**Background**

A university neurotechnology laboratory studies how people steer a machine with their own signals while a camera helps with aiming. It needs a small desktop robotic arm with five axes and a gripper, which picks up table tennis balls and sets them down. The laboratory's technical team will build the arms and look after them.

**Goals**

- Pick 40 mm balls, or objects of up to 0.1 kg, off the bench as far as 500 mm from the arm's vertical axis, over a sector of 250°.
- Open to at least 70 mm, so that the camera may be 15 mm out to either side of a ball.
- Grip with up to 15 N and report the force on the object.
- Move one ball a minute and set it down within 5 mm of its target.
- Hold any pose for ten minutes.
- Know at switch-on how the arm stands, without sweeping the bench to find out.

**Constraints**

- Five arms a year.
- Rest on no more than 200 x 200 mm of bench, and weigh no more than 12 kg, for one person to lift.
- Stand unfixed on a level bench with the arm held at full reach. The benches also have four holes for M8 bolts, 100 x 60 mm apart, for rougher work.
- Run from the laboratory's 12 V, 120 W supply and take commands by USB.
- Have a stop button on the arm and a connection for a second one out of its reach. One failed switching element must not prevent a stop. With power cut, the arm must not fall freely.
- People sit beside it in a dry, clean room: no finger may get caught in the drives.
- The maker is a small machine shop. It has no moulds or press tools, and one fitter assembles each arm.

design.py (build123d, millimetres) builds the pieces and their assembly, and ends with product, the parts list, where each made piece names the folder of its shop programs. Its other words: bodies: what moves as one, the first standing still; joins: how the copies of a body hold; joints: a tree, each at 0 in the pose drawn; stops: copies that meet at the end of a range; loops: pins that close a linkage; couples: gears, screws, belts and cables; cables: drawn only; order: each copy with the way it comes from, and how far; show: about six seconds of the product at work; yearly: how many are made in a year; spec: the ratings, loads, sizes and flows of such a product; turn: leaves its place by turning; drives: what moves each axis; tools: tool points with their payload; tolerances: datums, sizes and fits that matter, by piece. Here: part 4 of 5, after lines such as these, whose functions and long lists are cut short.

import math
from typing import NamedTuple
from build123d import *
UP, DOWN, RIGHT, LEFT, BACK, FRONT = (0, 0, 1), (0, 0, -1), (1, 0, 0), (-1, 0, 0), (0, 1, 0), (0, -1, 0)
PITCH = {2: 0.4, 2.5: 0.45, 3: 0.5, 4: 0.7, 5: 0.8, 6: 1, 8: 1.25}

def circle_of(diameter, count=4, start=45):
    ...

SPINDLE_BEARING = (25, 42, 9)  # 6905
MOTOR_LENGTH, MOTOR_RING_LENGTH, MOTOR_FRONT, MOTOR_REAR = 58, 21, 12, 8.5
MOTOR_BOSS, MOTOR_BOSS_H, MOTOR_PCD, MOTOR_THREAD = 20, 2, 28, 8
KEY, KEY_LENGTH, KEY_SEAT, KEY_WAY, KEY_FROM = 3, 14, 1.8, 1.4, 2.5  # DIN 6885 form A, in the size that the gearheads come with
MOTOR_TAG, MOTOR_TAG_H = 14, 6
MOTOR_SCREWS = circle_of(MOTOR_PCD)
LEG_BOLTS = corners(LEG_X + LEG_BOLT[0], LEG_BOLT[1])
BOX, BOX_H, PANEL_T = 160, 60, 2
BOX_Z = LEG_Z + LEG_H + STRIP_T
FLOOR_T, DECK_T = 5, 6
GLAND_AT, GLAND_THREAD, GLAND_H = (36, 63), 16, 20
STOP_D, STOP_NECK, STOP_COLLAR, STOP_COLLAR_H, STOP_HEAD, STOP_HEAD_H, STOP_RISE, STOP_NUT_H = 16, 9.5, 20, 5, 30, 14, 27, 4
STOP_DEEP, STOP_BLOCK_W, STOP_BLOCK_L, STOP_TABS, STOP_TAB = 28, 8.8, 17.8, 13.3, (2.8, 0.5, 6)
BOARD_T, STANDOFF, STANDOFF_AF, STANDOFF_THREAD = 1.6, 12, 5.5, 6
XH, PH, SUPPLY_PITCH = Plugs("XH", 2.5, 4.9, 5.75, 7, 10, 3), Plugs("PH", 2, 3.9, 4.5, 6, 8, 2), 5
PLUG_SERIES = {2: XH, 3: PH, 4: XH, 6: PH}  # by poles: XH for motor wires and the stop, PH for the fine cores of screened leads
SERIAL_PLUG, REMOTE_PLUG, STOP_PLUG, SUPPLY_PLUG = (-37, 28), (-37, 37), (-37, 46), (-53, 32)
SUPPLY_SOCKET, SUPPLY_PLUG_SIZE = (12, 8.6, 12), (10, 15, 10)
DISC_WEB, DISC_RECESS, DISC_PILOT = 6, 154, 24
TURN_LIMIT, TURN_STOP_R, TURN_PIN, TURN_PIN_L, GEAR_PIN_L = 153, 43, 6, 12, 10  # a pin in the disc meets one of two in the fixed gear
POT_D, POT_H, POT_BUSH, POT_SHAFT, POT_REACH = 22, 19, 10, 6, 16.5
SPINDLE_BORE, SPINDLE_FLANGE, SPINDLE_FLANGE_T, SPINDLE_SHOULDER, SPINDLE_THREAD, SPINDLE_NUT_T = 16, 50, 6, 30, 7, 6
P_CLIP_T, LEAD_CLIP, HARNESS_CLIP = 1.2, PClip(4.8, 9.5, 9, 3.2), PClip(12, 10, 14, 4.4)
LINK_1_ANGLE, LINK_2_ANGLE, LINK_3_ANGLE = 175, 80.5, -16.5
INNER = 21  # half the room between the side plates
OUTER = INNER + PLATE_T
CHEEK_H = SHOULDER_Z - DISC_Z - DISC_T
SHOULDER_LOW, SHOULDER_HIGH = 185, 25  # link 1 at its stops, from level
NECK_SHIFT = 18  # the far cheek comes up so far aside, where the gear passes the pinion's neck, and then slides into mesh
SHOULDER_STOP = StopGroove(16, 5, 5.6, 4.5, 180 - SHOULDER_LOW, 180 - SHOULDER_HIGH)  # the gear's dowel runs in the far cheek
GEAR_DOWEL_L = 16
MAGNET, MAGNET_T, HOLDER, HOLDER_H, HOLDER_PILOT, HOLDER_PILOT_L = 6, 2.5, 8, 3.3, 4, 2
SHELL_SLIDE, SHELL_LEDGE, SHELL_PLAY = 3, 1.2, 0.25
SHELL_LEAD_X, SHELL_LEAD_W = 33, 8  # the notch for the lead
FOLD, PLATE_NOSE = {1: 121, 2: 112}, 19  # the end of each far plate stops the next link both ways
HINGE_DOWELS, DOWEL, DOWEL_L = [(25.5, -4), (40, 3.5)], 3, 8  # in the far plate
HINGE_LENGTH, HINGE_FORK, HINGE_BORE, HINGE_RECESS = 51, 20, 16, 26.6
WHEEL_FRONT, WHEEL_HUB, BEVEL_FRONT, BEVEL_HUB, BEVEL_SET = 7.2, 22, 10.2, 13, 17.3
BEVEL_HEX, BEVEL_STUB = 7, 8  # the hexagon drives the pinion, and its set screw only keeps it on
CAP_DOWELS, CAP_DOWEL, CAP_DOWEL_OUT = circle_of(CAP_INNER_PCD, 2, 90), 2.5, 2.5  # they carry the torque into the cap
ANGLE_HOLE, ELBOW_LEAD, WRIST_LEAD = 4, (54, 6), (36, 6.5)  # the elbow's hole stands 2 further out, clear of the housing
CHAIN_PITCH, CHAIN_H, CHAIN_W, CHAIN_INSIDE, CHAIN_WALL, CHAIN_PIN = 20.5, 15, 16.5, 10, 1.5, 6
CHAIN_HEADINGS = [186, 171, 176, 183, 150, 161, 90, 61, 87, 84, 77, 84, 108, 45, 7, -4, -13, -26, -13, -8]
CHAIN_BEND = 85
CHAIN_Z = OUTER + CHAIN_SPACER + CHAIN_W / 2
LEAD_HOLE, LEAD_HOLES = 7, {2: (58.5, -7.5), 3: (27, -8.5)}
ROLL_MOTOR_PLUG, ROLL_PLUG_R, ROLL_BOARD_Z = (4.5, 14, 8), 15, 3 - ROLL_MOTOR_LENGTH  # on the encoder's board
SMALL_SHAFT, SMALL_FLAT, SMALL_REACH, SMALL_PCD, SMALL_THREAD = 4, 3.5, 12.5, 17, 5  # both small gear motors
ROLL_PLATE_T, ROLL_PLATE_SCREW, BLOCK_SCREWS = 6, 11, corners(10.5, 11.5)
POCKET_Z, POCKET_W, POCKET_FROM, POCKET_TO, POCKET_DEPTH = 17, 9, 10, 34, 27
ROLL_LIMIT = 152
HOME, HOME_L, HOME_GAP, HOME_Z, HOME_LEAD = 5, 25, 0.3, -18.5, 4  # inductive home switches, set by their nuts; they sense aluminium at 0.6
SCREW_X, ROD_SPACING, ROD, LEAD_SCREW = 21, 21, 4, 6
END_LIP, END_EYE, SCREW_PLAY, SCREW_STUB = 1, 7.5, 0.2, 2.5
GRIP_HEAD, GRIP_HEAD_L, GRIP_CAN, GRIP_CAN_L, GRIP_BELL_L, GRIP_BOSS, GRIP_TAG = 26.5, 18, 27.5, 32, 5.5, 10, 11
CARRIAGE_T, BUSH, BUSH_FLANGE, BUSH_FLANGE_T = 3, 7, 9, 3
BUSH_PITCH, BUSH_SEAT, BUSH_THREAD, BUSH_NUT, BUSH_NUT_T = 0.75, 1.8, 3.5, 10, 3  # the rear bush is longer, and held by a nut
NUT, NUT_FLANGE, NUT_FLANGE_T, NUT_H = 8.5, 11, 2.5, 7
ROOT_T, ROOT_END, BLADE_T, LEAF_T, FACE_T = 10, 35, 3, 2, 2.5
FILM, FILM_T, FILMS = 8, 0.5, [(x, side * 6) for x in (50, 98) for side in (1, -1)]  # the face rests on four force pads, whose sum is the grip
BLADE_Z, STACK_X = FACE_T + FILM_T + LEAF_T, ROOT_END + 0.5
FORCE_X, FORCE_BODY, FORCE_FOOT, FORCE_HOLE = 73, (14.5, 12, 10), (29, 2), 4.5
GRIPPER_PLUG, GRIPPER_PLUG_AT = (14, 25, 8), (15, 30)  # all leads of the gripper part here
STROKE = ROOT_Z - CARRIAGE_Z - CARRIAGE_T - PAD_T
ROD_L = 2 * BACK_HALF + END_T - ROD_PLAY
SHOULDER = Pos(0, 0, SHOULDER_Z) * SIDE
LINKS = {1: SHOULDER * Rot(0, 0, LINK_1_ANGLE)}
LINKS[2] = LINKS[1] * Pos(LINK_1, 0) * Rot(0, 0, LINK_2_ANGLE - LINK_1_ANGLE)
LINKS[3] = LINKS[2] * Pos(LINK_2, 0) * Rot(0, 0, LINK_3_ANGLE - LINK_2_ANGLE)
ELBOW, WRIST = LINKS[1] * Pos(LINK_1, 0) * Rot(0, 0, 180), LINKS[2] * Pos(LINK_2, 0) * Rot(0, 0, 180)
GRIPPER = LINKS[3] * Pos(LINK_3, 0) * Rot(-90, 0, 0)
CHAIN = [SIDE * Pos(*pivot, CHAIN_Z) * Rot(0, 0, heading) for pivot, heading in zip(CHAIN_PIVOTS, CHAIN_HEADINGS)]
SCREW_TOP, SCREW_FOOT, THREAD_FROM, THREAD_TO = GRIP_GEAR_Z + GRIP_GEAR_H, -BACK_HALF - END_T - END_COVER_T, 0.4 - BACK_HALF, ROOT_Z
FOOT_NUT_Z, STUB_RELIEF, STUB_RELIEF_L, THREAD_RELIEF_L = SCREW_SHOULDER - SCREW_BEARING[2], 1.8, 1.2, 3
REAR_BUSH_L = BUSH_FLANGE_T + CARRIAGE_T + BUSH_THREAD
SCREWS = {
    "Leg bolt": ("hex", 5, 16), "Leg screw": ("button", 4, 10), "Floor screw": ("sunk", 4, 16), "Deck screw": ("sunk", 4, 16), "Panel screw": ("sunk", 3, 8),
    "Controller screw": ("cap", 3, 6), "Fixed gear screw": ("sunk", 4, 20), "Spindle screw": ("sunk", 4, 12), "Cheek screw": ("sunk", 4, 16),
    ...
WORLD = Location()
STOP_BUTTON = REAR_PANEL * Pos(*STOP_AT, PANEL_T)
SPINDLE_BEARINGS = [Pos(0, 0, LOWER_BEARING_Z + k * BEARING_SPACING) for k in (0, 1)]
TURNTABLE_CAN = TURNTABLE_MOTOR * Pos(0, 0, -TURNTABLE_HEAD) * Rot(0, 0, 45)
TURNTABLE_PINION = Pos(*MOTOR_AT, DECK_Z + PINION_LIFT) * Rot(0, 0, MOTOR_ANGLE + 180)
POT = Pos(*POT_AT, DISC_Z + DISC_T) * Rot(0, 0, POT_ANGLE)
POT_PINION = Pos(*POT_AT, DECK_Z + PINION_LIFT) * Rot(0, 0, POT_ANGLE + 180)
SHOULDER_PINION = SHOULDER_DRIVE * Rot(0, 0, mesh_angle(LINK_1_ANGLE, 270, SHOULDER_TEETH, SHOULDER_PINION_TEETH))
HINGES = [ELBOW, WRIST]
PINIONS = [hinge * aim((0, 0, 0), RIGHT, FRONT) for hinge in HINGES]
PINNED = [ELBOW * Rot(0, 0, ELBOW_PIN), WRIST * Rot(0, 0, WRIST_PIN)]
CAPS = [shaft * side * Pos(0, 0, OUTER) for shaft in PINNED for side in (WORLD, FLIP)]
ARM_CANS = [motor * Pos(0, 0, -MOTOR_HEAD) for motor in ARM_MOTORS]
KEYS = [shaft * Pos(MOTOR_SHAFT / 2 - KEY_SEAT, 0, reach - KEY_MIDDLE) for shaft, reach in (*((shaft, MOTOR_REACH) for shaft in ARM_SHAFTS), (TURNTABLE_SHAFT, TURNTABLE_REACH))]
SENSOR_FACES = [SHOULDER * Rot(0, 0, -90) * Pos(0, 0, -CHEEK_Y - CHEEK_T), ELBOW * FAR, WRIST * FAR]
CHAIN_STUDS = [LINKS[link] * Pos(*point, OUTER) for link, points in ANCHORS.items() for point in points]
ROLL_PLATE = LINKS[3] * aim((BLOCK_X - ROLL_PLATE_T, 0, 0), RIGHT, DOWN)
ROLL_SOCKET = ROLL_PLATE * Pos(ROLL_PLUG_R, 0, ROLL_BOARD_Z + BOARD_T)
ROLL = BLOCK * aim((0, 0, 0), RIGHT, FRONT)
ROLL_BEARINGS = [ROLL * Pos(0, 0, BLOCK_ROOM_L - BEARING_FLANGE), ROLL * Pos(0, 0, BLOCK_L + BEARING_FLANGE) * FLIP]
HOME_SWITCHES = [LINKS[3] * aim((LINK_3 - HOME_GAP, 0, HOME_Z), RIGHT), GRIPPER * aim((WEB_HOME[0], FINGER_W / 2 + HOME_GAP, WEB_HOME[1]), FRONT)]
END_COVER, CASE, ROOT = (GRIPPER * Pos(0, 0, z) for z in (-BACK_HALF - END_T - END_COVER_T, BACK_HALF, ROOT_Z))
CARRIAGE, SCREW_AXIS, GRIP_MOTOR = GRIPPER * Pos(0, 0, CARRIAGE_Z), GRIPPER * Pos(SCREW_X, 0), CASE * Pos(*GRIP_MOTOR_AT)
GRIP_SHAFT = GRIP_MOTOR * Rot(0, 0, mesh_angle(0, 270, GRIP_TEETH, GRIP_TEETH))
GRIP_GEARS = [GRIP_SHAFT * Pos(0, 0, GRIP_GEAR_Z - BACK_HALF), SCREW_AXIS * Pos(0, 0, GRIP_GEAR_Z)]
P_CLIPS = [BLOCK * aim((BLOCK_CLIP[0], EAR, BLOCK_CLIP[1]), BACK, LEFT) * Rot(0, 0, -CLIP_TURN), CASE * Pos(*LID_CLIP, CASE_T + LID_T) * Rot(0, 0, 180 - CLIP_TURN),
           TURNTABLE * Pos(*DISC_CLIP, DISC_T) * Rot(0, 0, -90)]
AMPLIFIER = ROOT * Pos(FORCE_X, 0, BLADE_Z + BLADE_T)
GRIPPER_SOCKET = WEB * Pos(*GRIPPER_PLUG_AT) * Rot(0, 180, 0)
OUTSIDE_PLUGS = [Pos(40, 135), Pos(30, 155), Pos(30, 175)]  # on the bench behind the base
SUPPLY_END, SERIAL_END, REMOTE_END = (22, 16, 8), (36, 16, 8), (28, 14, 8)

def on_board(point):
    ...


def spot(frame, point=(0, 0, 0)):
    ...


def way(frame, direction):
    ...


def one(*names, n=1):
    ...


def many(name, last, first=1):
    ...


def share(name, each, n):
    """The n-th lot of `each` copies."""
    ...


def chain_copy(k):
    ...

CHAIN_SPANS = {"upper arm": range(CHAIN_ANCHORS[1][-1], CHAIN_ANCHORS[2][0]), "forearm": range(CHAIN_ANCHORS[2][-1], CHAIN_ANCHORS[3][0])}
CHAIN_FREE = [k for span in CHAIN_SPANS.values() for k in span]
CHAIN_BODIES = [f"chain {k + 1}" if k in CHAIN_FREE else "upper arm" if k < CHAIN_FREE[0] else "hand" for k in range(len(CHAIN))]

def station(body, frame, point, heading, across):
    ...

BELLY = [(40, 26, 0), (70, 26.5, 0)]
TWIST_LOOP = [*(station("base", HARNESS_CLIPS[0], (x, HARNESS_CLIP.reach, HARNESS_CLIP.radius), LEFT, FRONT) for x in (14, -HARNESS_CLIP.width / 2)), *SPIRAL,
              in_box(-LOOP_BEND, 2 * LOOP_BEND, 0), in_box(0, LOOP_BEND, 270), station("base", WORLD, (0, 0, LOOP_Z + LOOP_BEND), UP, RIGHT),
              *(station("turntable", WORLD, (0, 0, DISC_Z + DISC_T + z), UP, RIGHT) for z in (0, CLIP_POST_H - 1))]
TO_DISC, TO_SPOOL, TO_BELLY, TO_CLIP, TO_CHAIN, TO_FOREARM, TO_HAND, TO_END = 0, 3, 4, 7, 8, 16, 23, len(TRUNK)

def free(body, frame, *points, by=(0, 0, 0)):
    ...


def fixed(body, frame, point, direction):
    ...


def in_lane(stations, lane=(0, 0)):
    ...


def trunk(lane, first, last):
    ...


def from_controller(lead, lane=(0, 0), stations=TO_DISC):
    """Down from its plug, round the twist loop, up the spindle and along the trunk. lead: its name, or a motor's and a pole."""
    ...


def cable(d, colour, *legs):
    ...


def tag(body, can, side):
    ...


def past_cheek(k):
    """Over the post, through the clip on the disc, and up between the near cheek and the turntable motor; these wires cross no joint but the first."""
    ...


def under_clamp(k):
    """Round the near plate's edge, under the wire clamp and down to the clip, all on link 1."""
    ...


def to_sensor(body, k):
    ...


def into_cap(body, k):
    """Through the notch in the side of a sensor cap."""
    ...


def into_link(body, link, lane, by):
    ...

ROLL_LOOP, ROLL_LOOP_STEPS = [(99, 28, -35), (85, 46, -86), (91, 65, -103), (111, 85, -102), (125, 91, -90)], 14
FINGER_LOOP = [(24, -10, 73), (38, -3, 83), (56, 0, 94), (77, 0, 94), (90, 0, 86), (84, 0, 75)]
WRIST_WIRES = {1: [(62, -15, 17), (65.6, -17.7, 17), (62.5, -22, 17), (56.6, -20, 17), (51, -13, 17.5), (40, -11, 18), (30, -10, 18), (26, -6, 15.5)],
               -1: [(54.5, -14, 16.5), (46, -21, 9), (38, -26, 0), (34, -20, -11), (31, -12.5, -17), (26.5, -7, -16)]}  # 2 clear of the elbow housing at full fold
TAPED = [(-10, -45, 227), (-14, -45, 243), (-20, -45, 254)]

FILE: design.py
def roll_way():
    """Through one P-clip, round the loop and through the other."""
    first, last = ([station(body, clip, (x * heading[0] * LEAD_CLIP.width / 2, LEAD_CLIP.reach, LEAD_CLIP.radius), heading, FRONT) for x in (-1, 1)]
                   for body, clip, heading in (("hand", P_CLIPS[0], RIGHT), ("gripper", P_CLIPS[1], LEFT)))
    start, end = first[-1][1], last[0][1]
    bow = Spline(start.position, *((LINKS[3] * Pos(*p)).position for p in ROLL_LOOP), end.position, tangents=[start.x_axis.direction, end.x_axis.direction])
    shares = [k / ROLL_LOOP_STEPS for k in range(1, ROLL_LOOP_STEPS)]
    return [*first, *(station("hand" if t < 0.5 else "gripper", WORLD, bow @ t, bow % t, LINKS[3].x_axis.direction) for t in shares), *last]


ROLL_WAY = roll_way()


def over_roll(lane, slot):
    """From the chain's end through both P-clips. slot: its place in the bundle."""
    return (fixed("hand", CHAIN[-1], (CHAIN_PITCH + 6, 7 - lane[0] / 2, -lane[1]), BACK) + free("hand", LINKS[3], (118, 21, 28), by=(slot[0], -slot[1], 0))
            + in_lane(ROLL_WAY, slot))


def gripper_pole(k, end):
    """end: 1 for the arm's half of the gripper plug, -1 for the gripper's own."""
    return fixed("gripper", GRIPPER_SOCKET, (3 * (k - 1.5), end * GRIPPER_PLUG[1] / 2, GRIPPER_PLUG[2] / 2), FRONT)

def to_gripper_plug(k):
    """Round the screw of the clip, and back over the lid."""
    return (free("gripper", GRIPPER, (5.5 - k, -33 + 1.5 * k, 73))
            + free("gripper", GRIPPER, (13, -20, 73), (13, -4, 71.5), (13, 13, 72), (13, 21.5, 68.5), by=(2.3 * (1.5 - k), 0, 0)) + gripper_pole(k, 1))


def from_gripper_plug(k):
    """Back up the far side, and over the lid."""
    return gripper_pole(k, -1) + free("gripper", GRIPPER, (17, 28.5, 11), (18, 35, 20), (20, 32, 54), (22, 19, 71), (22, 0, 71.5), by=(2.3 * (1.5 - k), 0, 0))


def out_of_box(d, colour, plug, x, height, lane, end, size):
    gland = Pos(*GLAND_AT, BOX_Z) * Pos(*lane)
    start = fixed("base", on_board(plug), (x, 0, height), UP)
    tip = Vector(start[0][1])
    rise = Vector(spot(gland, (tip.X - GLAND_AT[0] + 8, -10.5, 30)))
    across = Vector(rise.X - tip.X, rise.Y - tip.Y)
    return cable(d, colour, start, fixed("base", WORLD, tip + across / 2 + Vector(0, 0, -9), across.normalized()), fixed("base", WORLD, rise, UP),
                 free("base", gland, (8, -3.5, 41.5)), fixed("base", gland, (0, 0, 30), DOWN), fixed("base", gland, (0, 0, -3), DOWN),
                 free("base", WORLD, (39, 72, 48), (54, 80, 41), (70, 90, 38), (84, 101, 33), (97, 114, 22), (97, 134, 11), by=(0, lane[1], lane[0])),
                 fixed("base", end, (size[0] / 2, lane[0], size[2] / 2), LEFT))


# Motor and stop wire is 0.33 mm2, in XH contacts SXH-001T (0.08 to 0.33 mm2, insulation 0.9 to 1.9). The roll lead has six cores of 0.14 mm2, 0.8 across, in PH contacts
# SPH-002T (0.05 to 0.22 mm2, insulation 0.8 to 1.5). The other leads have three or six cores of 0.08 mm2, 0.6 across, in PH contacts SPH-004T (0.03 to 0.08 mm2, insulation 0.5 to 0.9).
WIRE, LEAD, ANGLE_LEAD, ROLL_LEAD = 1.8, 2.2, 2.4, 3.2  # each screened lead is drawn as one cable
POLES = [("red", -0.5, 1), ("black", 0.5, -1)]
GRIP_LANES = {side: (-4 + side * 0.95, -3.6) for side in (1, -1)}

# Rails: 12 V, 10 A from an outside supply, by the supply leads to J1 and a 7.5 A fuse. All six motors at their limits take 6.3 A.
#   Control rail, 12 V behind a 0.5 A fuse: the stop loop and regulator U2, which gives 5 V to controller U1 and all sensors. The host talks by the USB serial lead (J3).
#   Motor rail, 12 V: through soft-start transistor Q3 and relay K1 in series. Bleed resistor R40 holds the net between them at 0 V,
#     so that the relay closes dead, and Q3 then charges the rail at under 2 A.
#   Stop: two channels, each through the button in the rear panel (J2) and a second one outside the arm's reach (J18). One drops K1, the other Q3, and U1 reads the loop,
#     so that it starts again only when told to. Without motor power K2 and K3 short the four large motors, which then only creep; they have no brakes, and there is no fan.
# Motors: turntable, shoulder, elbow and wrist (1 A rated; chopped at 1, 1.4, 1.4 and 1 A) on bridges U3 to U6 and plugs J4 to J7, each by a red and a black wire;
#   grip (0.4 A, chopped at 0.67 A) on U7 and J8; roll (0.4 A, chopped at 0.8 A) on U8 and J9, whose six-core lead also carries its encoder.
# Sensors: turntable potentiometer J10, read by the 16-bit converter U10; 14-bit angle boards of shoulder, elbow and wrist J11 to J13, read by SPI;
#   roll and grip home switches J14 and J15; force amplifier J16. The bridges' currents and the motor rail are read through multiplexer U9; J17 programs U1.
#   A broken wiper lead reads as 0 V, far outside the turntable's range, and stops the arm.
#   The roll homes against its stop at low current, and takes the next edge of its switch as zero. The grip's switch marks the opening for a ball.
# The leads are threaded with bare ends; only then are they cut to length, and their contacts crimped on and clicked into the plugs.
CABLES = [
    *[cable(WIRE, colour, from_controller(("turntable", pole)), past_cheek(int(2.5 + pole)),
            free("turntable", WORLD, (-20, -43, 205), (-17, -49, 194), (-10, -58, 199), (-11, -50, 213), *TAPED, by=(side, 0, 0)),
            free("turntable", TURNTABLE_CAN, (-12, side * 5, -MOTOR_LENGTH - 12), (-3, side * 12, -MOTOR_LENGTH - 12)), tag("turntable", TURNTABLE_CAN, side))
      for colour, pole, side in POLES],
    *[cable(WIRE, colour, from_controller(("shoulder", pole)), past_cheek(int(0.5 + pole)),
            free("turntable", WORLD, (-19, -43, 213 + side), (-11 - side, -72, 209), (-3 - side, -104, 201), (-side * 8, -128, 195), (-side * 13, -135, 186)),
            fixed("turntable", ARM_CANS[0], (-2, side * MOTOR_TAG, -MOTOR_LENGTH - 4), RIGHT)) for colour, pole, side in POLES],
    *[cable(WIRE, colour, from_controller(("elbow", pole), (-1.1, -3 - side), TO_SPOOL), free("upper arm", LINKS[1], (18, -14, 6 + 3 * side), (33, -4, 11 * side)),
            tag("upper arm", ARM_CANS[1], side)) for colour, pole, side in POLES],
    *[cable(WIRE, colour, from_controller(("wrist", pole), (4, -3 - side), TO_BELLY), under_clamp(2.5 + pole), trunk((4, -3 - side), TO_CLIP, TO_FOREARM),
            into_link("forearm", 2, (4, -3 - side), (side, 0)), free("forearm", LINKS[2], *WRIST_WIRES[side]), fixed("forearm", ARM_CANS[2], (-2, side * MOTOR_TAG, -MOTOR_LENGTH - 4), RIGHT))
      for colour, pole, side in POLES],
    *[cable(WIRE, colour, from_controller(("grip", pole), GRIP_LANES[side], TO_BELLY), under_clamp(0.5 + pole), trunk(GRIP_LANES[side], TO_CLIP, TO_END),
            over_roll(GRIP_LANES[side], (-1, side)), to_gripper_plug(2.5 + pole)) for colour, pole, side in POLES],
    *[cable(WIRE, colour, from_gripper_plug(2.5 + pole),
            free("gripper", GRIPPER, (19, -20, 72), (13.5, -33, 74), (8, -38.5, 74), (0, -40, 71), (-3, -40, 62), (-1, -41, 52), (8, -42, 34), (18, -41.5, 13), (22, -40, -4), by=(-side, 0, 0)),
            free("gripper", GRIP_MOTOR, (-side * 4, -9, -69), (-side * 9.5, -2, -68)), fixed("gripper", GRIP_MOTOR, (-side * GRIP_TAG, 0, -GRIP_HEAD_L - GRIP_CAN_L - GRIP_BELL_L - MOTOR_TAG_H), UP))
      for colour, pole, side in POLES],
    cable(ROLL_LEAD, "black", from_controller("roll", (4.1, 3.1), TO_HAND), into_link("hand", 3, (4.1, 3.1), (-1.2, 0)),
          free("hand", LINKS[3], (27, -10.5, 13), (32, -13.6, 4), (39, -13.2, -6), (46, -8, -14), (43, -1, -16)), fixed("hand", ROLL_SOCKET, (0, 0, ROLL_MOTOR_PLUG[2]), DOWN)),
    cable(LEAD, "black", from_controller("turntable angle"), free("turntable", WORLD, (-12, 5, 166), (-27, 12, 161), (-44, 27, 157), (-50, 40, 157.5)),
          fixed("turntable", POT, (0, POT_D / 2 + 3.5, 10), FRONT)),
    cable(ANGLE_LEAD, "black", from_controller("shoulder angle"), free("turntable", WORLD, (-10, 4, 167.5), (-27, 10, 166), (-34, 30, 168), (-27, 43, 170)), into_cap("turntable", 0)),
    cable(ANGLE_LEAD, "black", from_controller("elbow angle", (-1.1, 0.2), TO_CLIP),
          free("upper arm", LINKS[1], (98, 13, 30), (106, 0, 27), (114, -7, 27), (122, -9.7, 27), (130, -10.3, 27), (148, -4.2, 27), (162, -2, 27), (170, -4, 27.8)),
          *[fixed("upper arm", ELBOW, (ELBOW_LEAD[0], y, z), DOWN) for y, z in ((ELBOW_LEAD[1], OUTER), (ELBOW_LEAD[1], INNER - 1), (10, 0), (ELBOW_LEAD[1], 1 - INNER), (ELBOW_LEAD[1], -OUTER - 2))],
          fixed("upper arm", SENSOR_FACES[1], (43, 3, -13), (-0.96, -0.28, 0)), to_sensor("upper arm", 1)),
    cable(ANGLE_LEAD, "black", from_controller("wrist angle", (4, 0.2), TO_CHAIN + 3), trunk((9.5, 0.2), TO_CHAIN + 3, TO_CHAIN + 5), trunk((4, 0.2), TO_CHAIN + 5, TO_FOREARM + 1),
          free("forearm", LINKS[2], (74, -4, 36), (86, -5, 27), (104, -3.5, 25.8), (122, -0.5, 26.3), (131, -4, 27.8)), *[fixed("forearm", WRIST, (*WRIST_LEAD, z), DOWN) for z in (OUTER, INNER)],
          free("forearm", WRIST, (36.8, 0, 15.5), (38.3, -13, 16), (39, -19, 8), (38, -19, -10)), fixed("forearm", SENSOR_FACES[2], (SHELL_LEAD_X + 1, -22.5, -4), DOWN), into_cap("forearm", 2)),
    cable(LEAD, "black", from_controller("roll home", (-4, 3.4), TO_HAND), into_link("hand", 3, (4, 3.4), (1.7, 0)),
          free("hand", LINKS[3], (33, -11.5, 12), (45, -14.3, 0), (60, -9, -13)), *[fixed("hand", ROLL_PLATE, (-HOME_Z - 1, 0, z), UP) for z in (-8, ROLL_PLATE_T + POCKET_FROM + 1)],
          fixed("hand", HOME_SWITCHES[0], (0, 0, -HOME_L), UP)),
    cable(LEAD, "black", from_controller("grip home", (-4, 1.1), TO_HAND + 1), trunk((4, 1.1), TO_HAND + 1, TO_END - 1),
          free("hand", LINKS[3], (106, -4, 0), (112.5, -5, 0), (118, -0.6, 0), by=(0, 0, CHAIN_Z - 1.1)), over_roll((-4, 1.1), (1, -1)), to_gripper_plug(1)),
    cable(LEAD, "black", gripper_pole(1, -1), free("gripper", GRIPPER, (16, 28, 9), (15, 42, 4), (15, 44, -6)), fixed("gripper", HOME_SWITCHES[1], (0, 0, -HOME_L), UP)),
    cable(LEAD, "black", from_controller("grip force", (-4, -1.3), TO_END), over_roll((-4, -1.3), (1, 1)), to_gripper_plug(0)),
    cable(LEAD, "black", from_gripper_plug(0)[:-1], free("gripper", GRIPPER, (19, 4, 74), *FINGER_LOOP), fixed("gripper", AMPLIFIER, (0, 0, FORCE_BODY[2]), (-0.3, 0, -1))),
    *[cable(0.3, "amber", *[fixed("gripper", ROOT, (*at, FACE_T + FILM_T / 2), (side, 0, 0)) for at in ((x + side * FILM / 2, y), (FORCE_X - side * FORCE_HOLE / 2, y / 8))],
            *[fixed("gripper", ROOT, (FORCE_X - side, y / 8, z), UP) for z in (BLADE_Z - 1, BLADE_Z + BLADE_T)]) for x, y in FILMS for side in [math.copysign(1, FORCE_X - x)]],
    *[cable(WIRE, colour, fixed("base", on_board(STOP_PLUG), ((pole + block) * XH.pitch, 0, XH.height), UP), free("base", WORLD, (31, 38 - 2 * block, 92 + side), (14, 33 - 3 * block, 96 + 4 * side)),
            fixed("base", STOP_BUTTON, (block * STOP_BLOCK_W / 2, side * STOP_TABS / 2, -STOP_DEEP - STOP_TAB[2]), UP)) for colour, pole, side in POLES for block in (-1, 1)],
    *[out_of_box(2.8, colour, SUPPLY_PLUG, pole * SUPPLY_PITCH, SUPPLY_SOCKET[2] + SUPPLY_PLUG_SIZE[2], (side * 1.6, 1.7), OUTSIDE_PLUGS[0], SUPPLY_END) for colour, pole, side in POLES],
    out_of_box(3.2, "black", SERIAL_PLUG, 0, PH.height, (-1.7, -1.7), OUTSIDE_PLUGS[1], SERIAL_END),
    out_of_box(3.2, "black", REMOTE_PLUG, 0, XH.height, (1.7, -1.7), OUTSIDE_PLUGS[2], REMOTE_END),
    # Braided sleeves over the twist loop, under link 1 and over the two loops, and the tapes round the leads, drawn as cables
    cable(HARNESS_CLIP.bore, "black", in_lane(TWIST_LOOP)),
    cable(13.5, "black", *[fixed("upper arm", LINKS[1], point, RIGHT) for point in BELLY], free("upper arm", LINKS[1], (82, 26.5, 4))),
    cable(7, "black", over_roll((0, 0), (0, 0))[:2]),
    cable(7, "white", over_roll((0, 0), (0, 0))[1:3]),
    cable(9.5, "black", in_lane(ROLL_WAY[1:-1])),
    cable(4.5, "black", free("gripper", GRIPPER, *FINGER_LOOP), fixed("gripper", AMPLIFIER, (0, 0, FORCE_BODY[2]), (-0.3, 0, -1))),
    cable(6, "#b8925c", free("turntable", WORLD, *TAPED)),
    cable(6, "white", free("gripper", GRIPPER, (14, -20, 73), (14, -13, 72.7))),
]


# What is made and what is bought
def made(material, finish, *names):
    return {name: {"folder": name.lower().replace(" ", "_"), "material": material, "finish": finish} for name in names}


def bought(name, material, finish, grams, *threads):
    return {"bought": name, "material": material, "finish": finish, "grams": grams, **({"threads": list(threads)} if threads else {})}


def thread(male, d, start, end, pitch=None):
    return {"male": male, "d": d, "pitch": pitch or PITCH[d], "from": list(start), "to": list(end)}


def bought_screw(name, kind, d, length):
    if kind in ("sunk", "slotted", "cheese"):
        words = {"sunk": "ISO 7046 countersunk screw, cross recess,", "slotted": "ISO 2009 countersunk screw, slotted,", "cheese": "ISO 1207 cheese head screw"}[kind]
        return bought(f"{words} M{d}x{length}", "stainless steel 304", "stainless steel", round(0.0062 * d * d * (length + d / 2), 2), thread(True, d, (0, 0, 0 if kind == "cheese" else -0.6 * d), (0, 0, -length)))
    standard = {"hex": 4017, "button": 7380, "pan": 7045, "cap": 4762, "set": 4026}[kind]
    return {"bought": f"ISO{standard} M{d}x{length}", "finish": "blackened steel" if name in ("Chain screw", "Finger leaf screw") or kind == "set" else "zinc steel"}


def bought_bearing(piece, name, inner, outer):
    return {f"{piece} inner": bought(name, "bearing steel 100Cr6", "steel", inner), f"{piece} outer": bought(name, "bearing steel 100Cr6", "steel", outer)}


def bought_motor(piece, name, head):
    taps = [thread(False, 3, (x, y, 0), (x, y, -MOTOR_THREAD)) for x, y in MOTOR_SCREWS]
    return {f"{piece} gearhead": bought(name, "steel and zinc", "#8d8d8f paint", head, *taps), f"{piece} gearhead ring": bought(name, "PA6-GF30", "black plastic", 10),
            f"{piece} motor": bought(name, "zinc steel", "zinc steel", 185), f"{piece} motor end": bought(name, "steel and plastic", "black paint", 30),
            f"{piece} motor shaft": bought(name, "steel C45", "steel", 10)}


def bought_small_motor(piece, name, finish, head, can, angle):
    taps = [thread(False, 3, (x, y, 0), (x, y, -SMALL_THREAD)) for x, y in circle_of(SMALL_PCD, 2, angle)]
    return {f"{piece} gearhead": bought(name, "steel", finish, head, *taps), f"{piece} motor": bought(name, "zinc steel", "zinc steel", can), f"{piece} motor shaft": bought(name, "steel C45", "steel", 1.6)}


STOP_NAME = "emergency stop button 16 mm, 30 mm head, twist release, 2 NC"
POT_NAME = "ten-turn potentiometer 22 mm, conductive plastic on wire, 10 k, 5 V, shaft 6 mm"
ROLL_NAME = "gear motor 25 mm, 12 V, 227:1, 24 rpm, 0.6 N m, 0.4 A, encoder with a six-pole plug"
CHAIN_NAME = "cable chain 15 x 16.5 mm, pitch 20.5"
PIECES = {
    **made("mild steel S235", "steel", "Foot plate"),
    **made("aluminium 6061-T6", "aluminium", "Base plate", "Leg", "Packing strip", "Floor", "Post", "Deck", "Bearing housing", "Bearing spacer", "Spindle sleeve", "Turntable", "Motor ring",
           "Near cheek", "Far cheek", "Upper arm near plate", "Upper arm far plate", "Forearm near plate", "Forearm far plate", "Hand near plate", "Hand far plate",
           "Motor mount", "Wire clamp", "Hinge housing", "Hinge cap", "Roll motor plate", "Roll block", "Back plate", "End plate", "End cover", "Gear case", "Gear case lid",
           "Moving finger", "Fixed finger", "Finger leaf", "Finger face", "Switch web", "Chain spacer", "Sensor spacer", "Magnet holder", "Mesh guard", "Clip post"),
    **made("aluminium 5052-H32", "aluminium", "Front panel", "Rear panel", "Side panel", "Bundle clip", "Roll cover", "Hinge guard"),
    **made("steel C45", "steel", "Spindle", "Fixed gear", "Turntable pinion", "Potentiometer pinion", "Hinge shaft"),
    **made("aluminium 7075-T6", "aluminium", "Roll coupling", "Roll spindle", "Grip gear"),  # light, so that the stretched arm stands well inside its foot; all gears are greased
    **made("aluminium 7075-T6", "aluminium", "Shoulder spool"),  # steel would short the field of the magnet in its end
    **made("alloy steel 42CrMo4", "steel", "Shoulder gear", "Shoulder pinion", "Elbow pinion shaft", "Wrist pinion shaft"),  # from bar sold hardened and tempered
    **made("steel C45", "blackened steel", "Lead screw"),
    **made("phosphor bronze", "bronze", "Lead nut", "Guide bush", "Rear guide bush"),
    **made("brass C360", "brass", "Face sleeve"),
    **made("PA12", "black plastic", "Shoulder sensor cap", "Hinge sensor cap"),
    **made("foam", "dark grey foam", "Finger pad"),
    **made("FR4", "green", "Controller board", "Sensor board"),
    **{name: bought_screw(name, *size) for name, size in SCREWS.items()},
    **bought_motor("Turntable", "planetary gear motor 40 mm, 12 V, 100:1, 42 rpm, 1.5 N m, 1 A, keyed shaft 21 long", 115),
    **bought_motor("Arm", "planetary gear motor 40 mm, 12 V, 300:1, 14 rpm, 4 N m, 1 A, keyed shaft", 135),
    **bought_small_motor("Roll", ROLL_NAME, "steel", 45, 55, 0), "Roll motor plug": bought(ROLL_NAME, "PA6", "white plastic", 0.6),
    **bought_small_motor("Grip", "gear motor 27 mm, 12 V, 14:1, 400 rpm, 0.05 N m, 0.4 A", "black plastic", 18, 52, 90),
    **bought_bearing("Spindle bearing", "ball bearing 6905-2Z 25 x 42 x 9", 14, 28),
    **bought_bearing("Socket bearing", "ball bearing 6702-2Z 15 x 21 x 4", 1.4, 2.2),
    **bought_bearing("Hinge bearing", "flanged ball bearing F6802-2Z 15 x 24 x 5", 2.6, 5.4),
    **bought_bearing("Roll bearing", "flanged ball bearing F688-2Z 8 x 16 x 5", 1.4, 2.9),
    **{f"{piece} bearing {ring}": {"bought": f"BEARING {number}"} for piece, number in (("Shoulder", 688), ("Gear", 6900), ("Pinion", 6801), ("Thrust", 686), ("Screw", 684)) for ring in ("inner", "outer")},
    # The bevel gears are a gear maker's pair, bored to order, with arcs for flanks
    "Bevel pinion": bought("bevel gear, module 1, 18 teeth, hexagon bore 7, case-hardened to 58 HRC", "case-hardening steel 16MnCr5", "blackened steel", 9,
                           thread(False, 3, (BEVEL_HUB / 2, 0, BEVEL_SET), (BEVEL_HEX / 2, 0, BEVEL_SET))),
    "Bevel wheel": bought("bevel gear, module 1, 27 teeth, bore 15, hub cross-drilled 3, teeth case-hardened to 58 HRC", "case-hardening steel 16MnCr5", "blackened steel", 16),
    "Key": bought(f"parallel key DIN6885 A 3 x 3 x {KEY_LENGTH}, steel C45", "steel C45", "steel", 0.9),
    "Cross pin": {**bought("slotted spring pin ISO 8752 3 x 20, heavy duty, 6.32 kN", "spring steel", "blackened steel", 0.66), "flexible": True},
    "Coupling pin": {**bought("slotted spring pin ISO 8752 2.5 x 16, heavy duty, 4.38 kN", "spring steel", "blackened steel", 0.37), "flexible": True},
    "Guide rod": bought(f"ground shaft 4 h6, hardened, cut to {ROD_L}", "hardened shaft steel", "steel", 11),
    "Spindle nut": bought("hex lock nut M25x1.5, 30 across flats, 6 high", "brass", "nickel", 15, thread(False, 25, (0, 0, 0), (0, 0, SPINDLE_NUT_T), 1.5)),
    "Bush nut": bought("panel nut M7x0.75, hexagon 10, 3 thick, brass", "brass", "nickel", 1.2, thread(False, BUSH, (0, 0, 0), (0, 0, BUSH_NUT_T), BUSH_PITCH)),
    **{name: {"bought": f"ISO2338 {d}x{length}"} for name, d, length in (("Gear dowel", SHOULDER_STOP.pin, GEAR_DOWEL_L), ("Plate dowel", DOWEL, DOWEL_L), ("Roll stop pin", DOWEL, DOWEL_L), ("Cap dowel", CAP_DOWEL, DOWEL_L),
                                                                       ("Turntable stop pin", TURN_PIN, TURN_PIN_L), ("Gear stop pin", TURN_PIN, GEAR_PIN_L))},
    "Foot nut": {"bought": f"ISO4035 M{SCREW_STUB}"}, "Home switch nut": {"bought": "ISO4035 M5x0.5"}, "Spool washer": {"bought": "ISO7089 M4"}, "Magnet": {"bought": f"MAGNET {MAGNET}x{MAGNET_T}"},  # the kind that is magnetised across
    "Standoff": bought("male-female hexagon standoff M3 x 12 + 6, 5.5 across flats, brass", "brass", "brass", 2.7,
                       thread(True, 3, (0, 0, -0.75), (0, 0, -STANDOFF_THREAD)), thread(False, 3, (0, 0, STANDOFF), (0, 0, STANDOFF - STANDOFF_THREAD))),
    # Anchor links are links of the same chain, with the pivot drilled through. The two end links can swing, but move with their arm here
    "Chain link": bought(CHAIN_NAME, "PA6-GF30", "#2b2b2d plastic", 2.4), "Chain anchor link": bought(CHAIN_NAME, "PA6-GF30", "#2b2b2d plastic", 2.3),
    "Lead clip": bought("nylon P-clip 4.8 mm, 9.5 wide, for M3", "PA6", "white plastic", 0.5), "Harness clip": bought("nylon P-clip 12 mm, 10 wide, for M4", "PA6", "black plastic", 1),
    **{name: bought(f"thin rubber grommet for a {hole} mm hole, 3 mm panel", "rubber", "black rubber", 0.1) for name, hole in (("Grommet", LEAD_HOLE), ("Small grommet", ANGLE_HOLE))},
    "Spindle lining": bought("PVC cable sleeve 16 x 14.5, cut to length", "PVC", "black plastic", 3), "Lead lining": bought("silicone cable sleeve 4 x 2.5, cut to length", "silicone", "black rubber", 0.2),
    "Cable gland": bought("cable gland M16 x 1.5, nylon, four-hole seal", "PA6", "black plastic", 6, thread(True, GLAND_THREAD, (0, 0, 0), (0, 0, -FLOOR_T - 1), 1.5)),
    "Stop button body": bought(STOP_NAME, "PA6", "black plastic", 5, thread(True, STOP_D, (0, 0, -0.5), (0, 0, -STOP_NECK), 1)), "Stop button head": bought(STOP_NAME, "PA6", "red plastic", 6),
    "Stop button nut": bought(STOP_NAME, "PA6", "grey plastic", 1.5, thread(False, STOP_D, (0, 0, -PANEL_T - STOP_NUT_H), (0, 0, -PANEL_T), 1)), "Stop button contacts": bought(STOP_NAME, "PA6", "grey plastic", 5),
    "Potentiometer": bought(POT_NAME, "PBT-GF30", "#23408e plastic", 17, thread(True, POT_BUSH, (0, 0, 0), (0, 0, -DISC_WEB), 0.75)), "Potentiometer shaft": bought(POT_NAME, "stainless steel 303", "steel", 4),
    "Home switch": bought("inductive proximity switch M5 x 0.5, 5 V, 1.5 mm", "stainless steel 303", "steel", 3, thread(True, HOME, (0, 0, 0), (0, 0, -HOME_L), 0.5)),
    "Force pad": bought("film force pad 8 mm, 100 N, self-adhesive on one face", "PET", "amber plastic", 0.1),
    "Force amplifier": bought("potted summing amplifier for four film force pads, 5 V", "PBT-GF30", "black plastic", 4),
    **{name: bought(f"JST {series.name} plug and socket, {poles} poles, {series.amperes} A", "PA6", "white plastic", round(0.08 * series.pitch * poles + 0.1, 1))
       for name, (poles, series) in zip(("Two-pole plug", "Three-pole plug", "Four-pole plug", "Six-pole plug"), PLUG_SERIES.items())},
    "Sensor plug": bought("JST PH plug and side-entry socket, 6 poles, 2 A", "PA6", "white plastic", 1.1),
    "Gripper plug": bought("Micro-Fit in-line plug and socket, 8 poles, 5 A", "PA6", "black plastic", 2.5),
    "Remote stop plug": bought("keyed in-line plug, 4 poles, 2 A, for an outside stop button", "PA6", "black plastic", 5),
    "Power plug": bought("keyed terminal plug and socket, 5 mm, 2 poles, 12 A", "PA6", "green plastic", 4),
    "Supply lead plug": bought("XT60 plug for a 12 V 10 A supply", "PA6", "yellow plastic", 4), "USB serial plug": bought("USB plug with serial converter, 5 V", "PVC", "black plastic", 9)}
PIECES["Spindle"]["threads"] = [thread(True, SPINDLE_BEARING[0], (0, 0, 0), (0, 0, SPINDLE_THREAD), 1.5)]
PIECES["Lead screw"]["threads"] = [thread(True, LEAD_SCREW, (0, 0, THREAD_FROM), (0, 0, THREAD_TO)), thread(True, SCREW_STUB, (0, 0, SCREW_FOOT), (0, 0, FOOT_NUT_Z))]
PIECES["Lead nut"]["threads"] = [thread(False, LEAD_SCREW, (0, 0, 0), (0, 0, NUT_H))]
PIECES["Rear guide bush"]["threads"] = [thread(True, BUSH, (0, 0, REAR_BUSH_L), (0, 0, REAR_BUSH_L - BUSH_THREAD), BUSH_PITCH)]


def motor_copies(piece, n=1):
    more = {"Roll": ["Roll motor plug"], "Grip": []}.get(piece, [f"{piece} gearhead ring", f"{piece} motor end"])
    return one(f"{piece} gearhead", f"{piece} motor", *more, n=n)


SENSOR_CAPS = one("Shoulder sensor cap") + many("Hinge sensor cap", 2)


def sensor_copies(n):
    return one("Sensor board", "Sensor plug", n=n) + [SENSOR_CAPS[n - 1]] + share("Sensor spacer", 2, n) + share("Sensor screw", 2, n) + share("Sensor cap screw", 2, n)


def hinge_case(n):
    return (one("Hinge housing", "Hinge guard", "Pinion bearing outer", n=n) + share("Guard screw", 3, n) + share("Hinge bearing outer", 2, n) + share("Housing screw", 2, n)
            + share("Wing screw", 2, n) + share("Plate dowel", 2, n + 1) + motor_copies("Arm", n + 1) + sensor_copies(n + 1))


def hinge_output(n):
    return (one("Hinge shaft", "Bevel wheel", "Cross pin", "Magnet holder", n=n) + one("Magnet", n=n + 1) + share("Hinge bearing inner", 2, n) + share("Hinge cap", 2, n)
            + share("Cap dowel", 4, n) + share("Cap outer screw", 8, n) + share("Cap inner screw", 8, n))


def chain_on(body, *studs):
    return [chain_copy(k) for k, on in enumerate(CHAIN_BODIES) if on == body] + [copy for n in studs for copy in one("Chain spacer", "Chain screw", n=n)]


BODIES = {
    "base": one("Foot plate"),
    "turntable": one("Turntable", "Spindle", "Spindle sleeve", "Spindle nut", "Spindle lining", "Motor ring", "Potentiometer", "Near cheek", "Far cheek", "Mesh guard", "Turntable stop pin", "Clip post",
                     "Shoulder bearing outer", "Gear bearing outer", "Socket bearing outer") + one("Pinion bearing outer", n=3) + many("Spindle bearing inner", 2) + many("Spindle screw", 4)
    + motor_copies("Turntable") + many("Turntable motor screw", 4) + many("Cheek screw", 4) + many("Mesh guard screw", 2) + motor_copies("Arm") + many("Shoulder motor screw", 4) + sensor_copies(1)
    + many("Clip post screw", 2) + one("Harness clip", "Harness clip screw", n=2) + one("Lead clip", "Lead clip screw", n=3),
    "upper arm": one("Upper arm near plate", "Upper arm far plate", "Shoulder spool", "Shoulder gear", "Gear dowel", "Spool washer", "Spool end screw", "Magnet", "Motor mount", "Wire clamp", "Bundle clip",
                     "Shoulder bearing inner", "Gear bearing inner") + many("Spool near screw", 4) + many("Spool far screw", 4) + many("Elbow motor screw", 4) + many("Mount screw", 4) + many("Plate dowel", 2)
    + many("Clamp screw", 2) + many("Clip screw", 2) + one("Wing screw", n=5) + many("Small grommet", 2) + hinge_case(1) + chain_on("upper arm", 1, 2),
    "forearm": one("Forearm near plate", "Forearm far plate", "Grommet") + one("Small grommet", n=3) + hinge_output(1) + hinge_case(2) + many("Wing screw", 7, 6) + many("Wrist motor screw", 4) + chain_on("forearm", 3),
    "hand": one("Hand near plate", "Hand far plate", "Roll motor plate", "Roll block", "Roll cover", "Home switch", "Home switch nut", "Lead lining", "Lead clip", "Lead clip screw") + one("Grommet", n=2)
    + hinge_output(2) + motor_copies("Roll") + many("Hand plate screw", 4) + many("Roll motor screw", 2) + many("Block screw", 4) + many("Cover screw", 2) + many("Roll bearing outer", 2) + chain_on("hand", 4, 5),
    "gripper": one("Back plate", "Roll spindle", "Roll stop pin", "Roll coupling", "Coupling screw", "Coupling pin", "Roll motor shaft", "End plate", "End cover", "Fixed finger", "Finger leaf", "Finger face", "Force amplifier",
                   "Gear case", "Gear case lid", "Switch web", "Gripper plug", "Thrust bearing outer", "Screw bearing outer") + one("Home switch", "Home switch nut", "Lead clip", "Lead clip screw", n=2)
    + motor_copies("Grip") + many("Flange screw", 4) + many("Finger root screw", 4) + many("Force pad", len(FILMS))
    + [copy for name in ("Roll bearing inner", "End plate screw", "End cover screw", "Guide rod", "Finger leaf screw", "Face sleeve", "Face screw", "Amplifier screw",
                         "Grip motor screw", "Case screw", "Lid screw", "Web screw") for copy in many(name, 2)],
    "carriage": one("Moving finger", "Lead nut", "Finger pad", "Guide bush", "Rear guide bush", "Bush nut"),
    "turntable pinion": one("Turntable pinion", "Turntable motor shaft", "Pinion set screw") + one("Key", n=4),
    "potentiometer pinion": one("Potentiometer pinion", "Potentiometer shaft") + one("Pinion set screw", n=2),
    "shoulder pinion": one("Shoulder pinion", "Arm motor shaft", "Key", "Socket bearing inner") + one("Pinion bearing inner", n=3),
    **{f"{axis.lower()} pinion": one(f"{axis} pinion shaft") + one("Bevel pinion", "Bevel set screw", "Pinion bearing inner", n=n) + one("Arm motor shaft", "Key", n=n + 1)
       for n, axis in ((1, "Elbow"), (2, "Wrist"))},
    "grip pinion": one("Grip gear", "Gear set screw", "Grip motor shaft"),
    "lead screw": one("Lead screw", "Thrust bearing inner", "Screw bearing inner", "Foot nut") + one("Grip gear", "Gear set screw", n=2),
    **{CHAIN_BODIES[k]: [chain_copy(k)] for k in CHAIN_FREE}}


def hinge_joint(name, on, moves, frame, axis=UP, limits=None, **more):
    return {"name": name, "type": "hinge", "on": on, "moves": moves, "at": spot(frame), "axis": way(frame, axis), **({"range": list(limits)} if limits else {}), **more}


def either_way(limit, drawn):
    return -limit - drawn, limit - drawn


HARD_STOPS = {"shoulder": ((LINK_1_ANGLE - SHOULDER_LOW, LINK_1_ANGLE - SHOULDER_HIGH), one("Gear dowel", "Far cheek")),
              "elbow": (either_way(FOLD[1], LINK_1_ANGLE - LINK_2_ANGLE), one("Forearm far plate", "Upper arm far plate")),
              "wrist": (either_way(FOLD[2], LINK_2_ANGLE - LINK_3_ANGLE), one("Hand far plate", "Forearm far plate")),
              "roll": (either_way(ROLL_LIMIT, 0), one("Roll stop pin", "Roll block"))}

JOINTS = [  # the controller holds each axis 1 to 5 degrees short of its stops
    hinge_joint("turn", "base", "turntable", SPINDLE_BEARINGS[1], limits=either_way(TURN_LIMIT, 0)),
    hinge_joint("shoulder", "turntable", "upper arm", SHOULDER, DOWN, HARD_STOPS["shoulder"][0]),
    hinge_joint("elbow", "upper arm", "forearm", ELBOW, DOWN, HARD_STOPS["elbow"][0]),
    hinge_joint("wrist", "forearm", "hand", WRIST, DOWN, HARD_STOPS["wrist"][0]),
    hinge_joint("roll", "hand", "gripper", ROLL_BEARINGS[1], DOWN, HARD_STOPS["roll"][0]),
    {"name": "grip", "type": "slide", "on": "gripper", "moves": "carriage", "at": spot(CARRIAGE, (SCREW_X, 0, 0)), "axis": way(GRIPPER, UP), "range": [0, STROKE]},
    hinge_joint("turntable pinion", "turntable", "turntable pinion", TURNTABLE_PINION),
    hinge_joint("potentiometer pinion", "turntable", "potentiometer pinion", POT_PINION),
    hinge_joint("shoulder pinion", "turntable", "shoulder pinion", SHOULDER_PINION, DOWN),
    hinge_joint("elbow pinion", "upper arm", "elbow pinion", PINIONS[0] * Pos(0, 0, HINGE_FORK)),
    hinge_joint("wrist pinion", "forearm", "wrist pinion", PINIONS[1] * Pos(0, 0, HINGE_FORK)),
    hinge_joint("lead screw", "gripper", "lead screw", SCREW_AXIS),
    hinge_joint("grip pinion", "gripper", "grip pinion", GRIP_SHAFT),
    *[hinge_joint(CHAIN_BODIES[k], link if k == span[0] else CHAIN_BODIES[k - 1], CHAIN_BODIES[k], CHAIN[k], UP, either_way(CHAIN_BEND, CHAIN_HEADINGS[k] - CHAIN_HEADINGS[k - 1]), limp=True)
      for link, span in CHAIN_SPANS.items() for k in span]]


def joined(how, name, *holders):
    """The copies of a piece, in turn, each with the copy that holds it."""
    return [[f"{name}-{n}", holder, how] for n, holder in enumerate(holders, 1)]


def each(times, copies):
    return [copy for copy in copies for _ in range(times)]


BOARD_PLUGS = many("Two-pole plug", 5) + many("Three-pole plug", 5) + many("Four-pole plug", 2) + many("Six-pole plug", 4) + one("Power plug")
JOINS = [  # bearing rings have light drive fits; a plug's socket is soldered or glued, and the plug comes out of it
    *[join for piece, outer, inner in (
        ("Spindle", each(2, one("Bearing housing")), each(2, one("Spindle"))), ("Shoulder", one("Near cheek"), one("Shoulder spool")), ("Gear", one("Far cheek"), one("Shoulder spool")),
        ("Socket", [], one("Shoulder pinion")), ("Pinion", many("Hinge housing", 2) + one("Far cheek"), one("Elbow pinion shaft", "Wrist pinion shaft", "Shoulder pinion")),
        ("Hinge", each(2, many("Hinge housing", 2)), each(2, many("Hinge shaft", 2))), ("Roll", each(2, one("Roll block")), each(2, one("Roll spindle"))),
        ("Thrust", [], one("Lead screw")), ("Screw", [], one("Lead screw")))
      for join in joined("press", f"{piece} bearing outer", *outer) + joined("press", f"{piece} bearing inner", *inner)],
    *joined("press", "Gear dowel", "Shoulder gear-1"), *joined("press", "Plate dowel", *each(2, one("Motor mount") + many("Hinge housing", 2))), *joined("press", "Roll stop pin", "Roll spindle-1"),
    *joined("press", "Cross pin", *many("Hinge shaft", 2)), *joined("press", "Cap dowel", *each(4, many("Hinge shaft", 2))),
    *joined("press", "Turntable stop pin", "Turntable-1"), *joined("press", "Gear stop pin", *each(2, one("Fixed gear"))),
    *joined("press", "Coupling pin", "Roll spindle-1"), *joined("clamp", "Roll coupling", "Roll motor shaft-1"),
    *joined("press", "Sensor spacer", *each(2, one("Far cheek", "Upper arm far plate", "Forearm far plate"))),
    *joined("press", "Chain spacer", *one("Upper arm near plate", "Upper arm near plate", "Forearm near plate", "Hand near plate", "Roll block")),
    *joined("press", "Lead nut", "Moving finger-1"), *joined("press", "Guide bush", "Moving finger-1"), *joined("press", "Lead lining", "Roll block-1"), *joined("glue", "Spindle lining", "Spindle-1"),
    *joined("snap", "Grommet", *one("Forearm near plate", "Hand near plate")), *joined("snap", "Small grommet", *one("Upper arm near plate", "Upper arm far plate", "Forearm near plate")),
    *joined("glue", "Magnet holder", "Hinge cap-2", "Hinge cap-4"), *joined("glue", "Magnet", "Shoulder spool-1", *many("Magnet holder", 2)),
    *joined("glue", "Finger pad", "Moving finger-1"), *joined("glue", "Gripper plug", "Switch web-1"), *joined("glue", "Force pad", *each(len(FILMS), one("Finger leaf"))),
    *[[plug, "Controller board-1", "solder"] for plug in BOARD_PLUGS], *joined("solder", "Sensor plug", *many("Sensor board", 3))]


# Order of assembly
def put(copies, frame=WORLD, side=UP, travel=40):
    return {"put": [copies] if isinstance(copies, str) else copies, "from": way(frame, side), "travel": travel}


def group(name, first, *steps):
    return {"group": name, "steps": [{"put": [first] if isinstance(first, str) else first}, *steps]}


def bearing(piece, n):
    return one(f"{piece} bearing inner", f"{piece} bearing outer", n=n)


def gear_motor(piece, n=1):
    return motor_copies(piece, n) + one(f"{piece} motor shaft", n=n)


def keyed_motor(n):
    return group(f"arm motor {n}", gear_motor("Arm", n), put(f"Key-{n}", KEYS[n - 1], RIGHT, 10))


def pinion_steps(n, axis):
    hinge = HINGES[n - 1]
    return [put(share("Plate dowel", 2, n + 1), hinge, DOWN, 10), put(bearing("Pinion", n), hinge, LEFT, 45), put(f"{axis} pinion shaft-1", hinge, RIGHT, 50),
            put(f"Bevel pinion-{n}", hinge, LEFT, 45), put(f"Bevel set screw-{n}", hinge, FRONT, 20)]


def wheel_steps(n):
    """The housing lies on its far side, so that the wheel rests on its bearing while the shaft goes in; it is then turned until the cross holes meet."""
    hinge, dowels, screws = HINGES[n - 1], share("Cap dowel", 4, n), share("Guard screw", 3, n)
    return [put(bearing("Hinge", 2 * n), hinge, DOWN, 15), put(f"Bevel wheel-{n}", hinge, LEFT, 35),
            group(f"hinge shaft {n}", f"Hinge shaft-{n}", put(dowels[:2], hinge, UP, 10), put(dowels[2:], hinge, DOWN, 10)), put(f"@hinge shaft {n}", hinge, UP, 55),
            put(bearing("Hinge", 2 * n - 1), hinge, UP, 15), put(f"Cross pin-{n}", PINNED[n - 1], RIGHT, 30),
            put(f"Hinge guard-{n}", hinge, LEFT, 55), put(screws[0], hinge), put(screws[1:], hinge, FRONT)]


def plate_steps(name, n, side, *fittings):
    """Plate, cap and what is pressed into the plate are joined first, and then go onto the dowels of the hinge shaft."""
    return [group(name.lower(), f"{name}-1", put(f"Hinge cap-{n}", CAPS[n - 1], UP, 10), put(share("Cap outer screw", 4, n), CAPS[n - 1]), *[put(list(fittings), SHOULDER, side, 10)] * bool(fittings)),
            put(f"@{name.lower()}", SHOULDER, side), put(share("Cap inner screw", 4, n), SHOULDER, side)]


def sensor_steps(n):
    return [*[put(f"Magnet holder-{n - 1}", SHOULDER, DOWN, 10)] * (n > 1), put(f"Magnet-{n}", SHOULDER, DOWN, 10), group(f"sensor {n}", f"Sensor board-{n}", put(f"Sensor plug-{n}", SHOULDER, DOWN, 10)),
            put(f"@sensor {n}", SHOULDER, DOWN, 20), put(share("Sensor screw", 2, n), SHOULDER, DOWN),
            {"put": [SENSOR_CAPS[n - 1]], "path": [way(SENSOR_FACES[n - 1], move) for move in ((-SHELL_SLIDE, 0, 0), (0, 0, -30))]}, put(share("Sensor cap screw", 2, n), SHOULDER, DOWN)]


def into_channel(name, lift):
    return [{"put": [f"{name}-{n}"], "path": [[0, 0, lift], [math.copysign(30, x), 0, 0]]} for n, (x, _) in enumerate(LEG_BOLTS, 1)]


ORDER = [  # the leads go in before the clips and panels, and the chain's links snap together
    {"put": one("Foot plate")}, put("Base plate-1"),
    group("box floor", "Floor-1", put(many("Post", 4)), put(many("Floor screw", 4), side=DOWN), put("Cable gland-1"), put(many("Packing strip", 2), side=DOWN), put(many("Leg", 2), side=DOWN),
          *into_channel("Leg screw", -12)),
    put("@box floor"), *into_channel("Leg bolt", 18),
    group("controller", "Controller board-1", put(BOARD_PLUGS, side=DOWN)),
    group("fixed gear", "Fixed gear-1", put(many("Gear stop pin", 2), travel=15)),
    group("deck", "Deck-1", put("Bearing housing-1", side=DOWN), put(bearing("Spindle", 1), travel=50), put("Bearing spacer-1"), put("Spindle sleeve-1"), put(bearing("Spindle", 2)), put("@fixed gear"),
          put(many("Fixed gear screw", 4)), put("Spindle-1", travel=60), put("Spindle nut-1", side=DOWN), put("Spindle lining-1", travel=70), put(many("Standoff", 6), side=DOWN), put("@controller", side=DOWN),
          put(many("Controller screw", 6), side=DOWN)),
    put("@deck", travel=60), put(many("Deck screw", 4)),
    keyed_motor(2), group("elbow motor", "Motor mount-1", put(many("Plate dowel", 2), ELBOW, DOWN, 10), put("@arm motor 2", ELBOW, RIGHT), put(many("Elbow motor screw", 4), ELBOW, LEFT)),
    group("elbow drive", "Hinge housing-1", *pinion_steps(1, "Elbow"), *wheel_steps(1), put("@elbow motor", ELBOW, RIGHT)),
    group("spool", "Shoulder gear-1", put("Gear dowel-1", SHOULDER, DOWN, 20), put("Shoulder spool-1", SHOULDER)),
    group("upper arm near plate", "Upper arm near plate-1", put(many("Chain spacer", 2) + one("Small grommet"), SHOULDER, UP, 10)),
    group("upper arm", "Upper arm far plate-1", put(many("Sensor spacer", 4, 3) + one("Small grommet", n=2), SHOULDER, DOWN, 10), put("@spool", SHOULDER), put(many("Spool far screw", 4), SHOULDER, DOWN),
          put("@elbow drive", SHOULDER, UP, 50), put(many("Mount screw", 4, 3) + one("Housing screw", "Wing screw", n=2) + one("Wing screw", n=5), SHOULDER, DOWN),
          put("@upper arm near plate", SHOULDER), put(many("Spool near screw", 4) + many("Mount screw", 2) + one("Housing screw", "Wing screw"), SHOULDER)),
    keyed_motor(1), group("near cheek", "Near cheek-1", put(bearing("Shoulder", 1), SHOULDER, DOWN), put("@arm motor 1", SHOULDER), put(many("Shoulder motor screw", 4), SHOULDER, DOWN)),
    group("shoulder pinion", "Shoulder pinion-1", put(bearing("Socket", 1), SHOULDER)),
    group("far cheek", "Far cheek-1", put(bearing("Gear", 1), SHOULDER), put(bearing("Pinion", 3), SHOULDER), put("Mesh guard-1", SHOULDER), put(many("Mesh guard screw", 2), SHOULDER, DOWN),
          put(many("Sensor spacer", 2), SHOULDER, DOWN, 10), put("@shoulder pinion", SHOULDER)),  # the anvil reaches the pinion's inner ring through the eye of the cheek
    group("disc", "Turntable-1", put("Turntable stop pin-1", side=DOWN, travel=15), put("Clip post-1"), put(many("Clip post screw", 2), side=DOWN), put("Lead clip-3"), put("Lead clip screw-3")),
    group("turntable motor", gear_motor("Turntable"), put("Key-4", KEYS[3], RIGHT, 10)),
    group("shoulder", "@upper arm", {"put": ["@far cheek"], "path": [way(SHOULDER, move) for move in ((0, 0, -NECK_SHIFT), (0, -CHEEK_H, 0))]}, put("@near cheek", SHOULDER),
          put("Spool washer-1", SHOULDER), put("Spool end screw-1", SHOULDER), put("@disc", side=DOWN), put(many("Cheek screw", 4), side=DOWN),
          put("Motor ring-1"), put("@turntable motor"), put(many("Turntable motor screw", 4), side=DOWN), put("Turntable pinion-1", side=DOWN), put("Pinion set screw-1", TURNTABLE_PINION, LEFT),
          put(one("Potentiometer", "Potentiometer shaft")), put("Potentiometer pinion-1", side=DOWN), put("Pinion set screw-2", POT_PINION, RIGHT, 15), *sensor_steps(1)),
    put("@shoulder"), put(many("Spindle screw", 4), travel=110),
    *plate_steps("Forearm far plate", 2, DOWN, *many("Sensor spacer", 6, 5)),
    keyed_motor(3), group("wrist drive", "Hinge housing-2", *pinion_steps(2, "Wrist"), put("@arm motor 3", WRIST, RIGHT), put(many("Wrist motor screw", 4), WRIST, LEFT, 70), *wheel_steps(2)),
    put("@wrist drive", SHOULDER, UP, 60), put(one("Housing screw", "Wing screw", n=4) + one("Wing screw", n=7), SHOULDER, DOWN),
    *plate_steps("Forearm near plate", 1, UP, "Grommet-1", *one("Small grommet", "Chain spacer", n=3)), put(one("Housing screw", "Wing screw", n=3) + one("Wing screw", n=6), SHOULDER),
    *plate_steps("Hand far plate", 4, DOWN),
    group("roll motor", "Roll motor plate-1", put(gear_motor("Roll"), ROLL, DOWN), put(many("Roll motor screw", 2), ROLL)),
    group("roll spindle", "Roll spindle-1", put("Roll stop pin-1", ROLL, DOWN)),
    group("roll", "Roll block-1", put("Chain spacer-5", SHOULDER, UP, 10), put(bearing("Roll", 2), ROLL), put("Home switch-1", ROLL), put("Home switch nut-1", ROLL),
          put("@roll spindle", ROLL, UP, 50), put(bearing("Roll", 1), ROLL, DOWN),  # a tube through the empty rear seat backs the front inner ring; the rear bearing is pressed by both rings
          put("Roll coupling-1", ROLL, DOWN), put("Coupling pin-1", ROLL, RIGHT), put("@roll motor", ROLL, DOWN), put(many("Block screw", 4), ROLL, DOWN, 90), put("Lead lining-1", ROLL, DOWN),
          put("Coupling screw-1", ROLL, RIGHT), put("Roll cover-1", ROLL, RIGHT), put(many("Cover screw", 2), ROLL, RIGHT)),
    put("@roll", SHOULDER, UP, 60), put(many("Hand plate screw", 2), SHOULDER, DOWN),
    *plate_steps("Hand near plate", 3, UP, "Grommet-2", "Chain spacer-4"), put(many("Hand plate screw", 4, 3), SHOULDER),
    group("end plate", "End plate-1", put(bearing("Screw", 1), GRIPPER, DOWN), put("End cover-1", GRIPPER, DOWN), put(many("End cover screw", 2), GRIPPER, DOWN)),
    group("carriage", "Moving finger-1", put(one("Guide bush", "Rear guide bush", "Lead nut"), GRIPPER, DOWN), put("Bush nut-1", GRIPPER), put("Finger pad-1", GRIPPER)),
    group("lead screw", "Lead screw-1", put(bearing("Thrust", 1), GRIPPER, DOWN, 120)),
    group("finger face", "Finger leaf-1", put(many("Force pad", len(FILMS)), GRIPPER, DOWN), put("Finger face-1", GRIPPER, DOWN), put(many("Face sleeve", 2), GRIPPER), put(many("Face screw", 2), GRIPPER)),
    group("fixed finger", "Fixed finger-1", put("@finger face", GRIPPER, DOWN), put(many("Finger leaf screw", 2), GRIPPER), put("Force amplifier-1", GRIPPER), put(many("Amplifier screw", 2), GRIPPER)),
    group("gear case", "Gear case-1", put(gear_motor("Grip"), GRIPPER, DOWN), put(many("Grip motor screw", 2), GRIPPER)),
    group("gripper", "Back plate-1", put("@end plate", GRIPPER, DOWN), put(many("End plate screw", 2), GRIPPER, DOWN), put(many("Guide rod", 2), GRIPPER, UP, 120), put("@carriage", GRIPPER, UP, 125),
          put("@fixed finger", GRIPPER), put("@lead screw", GRIPPER, UP, 125), put("Foot nut-1", GRIPPER, DOWN),
          put("@gear case", GRIPPER, UP, 80), put(many("Finger root screw", 4), GRIPPER),
          *[step for n, place in enumerate(GRIP_GEARS, 1) for step in (put(f"Grip gear-{n}", GRIPPER), put(f"Gear set screw-{n}", place, RIGHT))],
          put("Gear case lid-1", GRIPPER), put(many("Case screw", 2) + many("Lid screw", 2), GRIPPER), put("Switch web-1", GRIPPER, BACK), put(many("Web screw", 2), GRIPPER, BACK), put("Home switch-2", GRIPPER, BACK),
          put("Home switch nut-2", GRIPPER, BACK), put("Gripper plug-1", GRIPPER, BACK)),
    put("@gripper", ROLL), put(many("Flange screw", 4), ROLL, UP, 110),
    *sensor_steps(2), *sensor_steps(3),
    group("chain", chain_copy(0), *[{"put": [chain_copy(k)], "in_place": "opened"} for k in range(1, len(CHAIN))]),
    put("@chain", SHOULDER), put(many("Chain screw", len(CHAIN_STUDS)), SHOULDER),
    put("Harness clip-1", side=LEFT), {"put": one("Harness clip screw"), "path": [[0, 0, 18], [-30, 0, 0]]}, put("Harness clip-2", side=RIGHT), put("Harness clip screw-2", side=RIGHT),
    put(many("Lead clip", 2), GRIPPER), put(many("Lead clip screw", 2), GRIPPER),
    put("Wire clamp-1", SHOULDER), put(many("Clamp screw", 2), SHOULDER), put("Bundle clip-1", LINKS[1], BACK, 15), put(many("Clip screw", 2), LINKS[1], BACK, 15),
    group("rear panel", "Rear panel-1", put(one("Stop button body", "Stop button head"), side=BACK), put("Stop button nut-1", side=FRONT), put("Stop button contacts-1", side=FRONT)),
    *[step for n, (panel_copy, side) in enumerate((("Front panel-1", FRONT), ("@rear panel", BACK), ("Side panel-1", RIGHT), ("Side panel-2", LEFT)), 1)
      for step in (put(panel_copy, side=side), put(share("Panel screw", 2, n), side=side))],
    put(one("Supply lead plug", "USB serial plug", "Remote stop plug"))]

product = {
    "name": "Five-axis bench arm with screw gripper",
    "yearly": 5,
    "pieces": PIECES, "bodies": BODIES, "joins": JOINS, "joints": JOINTS,
    "loops": [{"between": CHAIN_BODIES[span[-1]:span[-1] + 2], "at": spot(CHAIN[span[-1] + 1]), "axis": way(SHOULDER, UP)} for span in CHAIN_SPANS.values()],
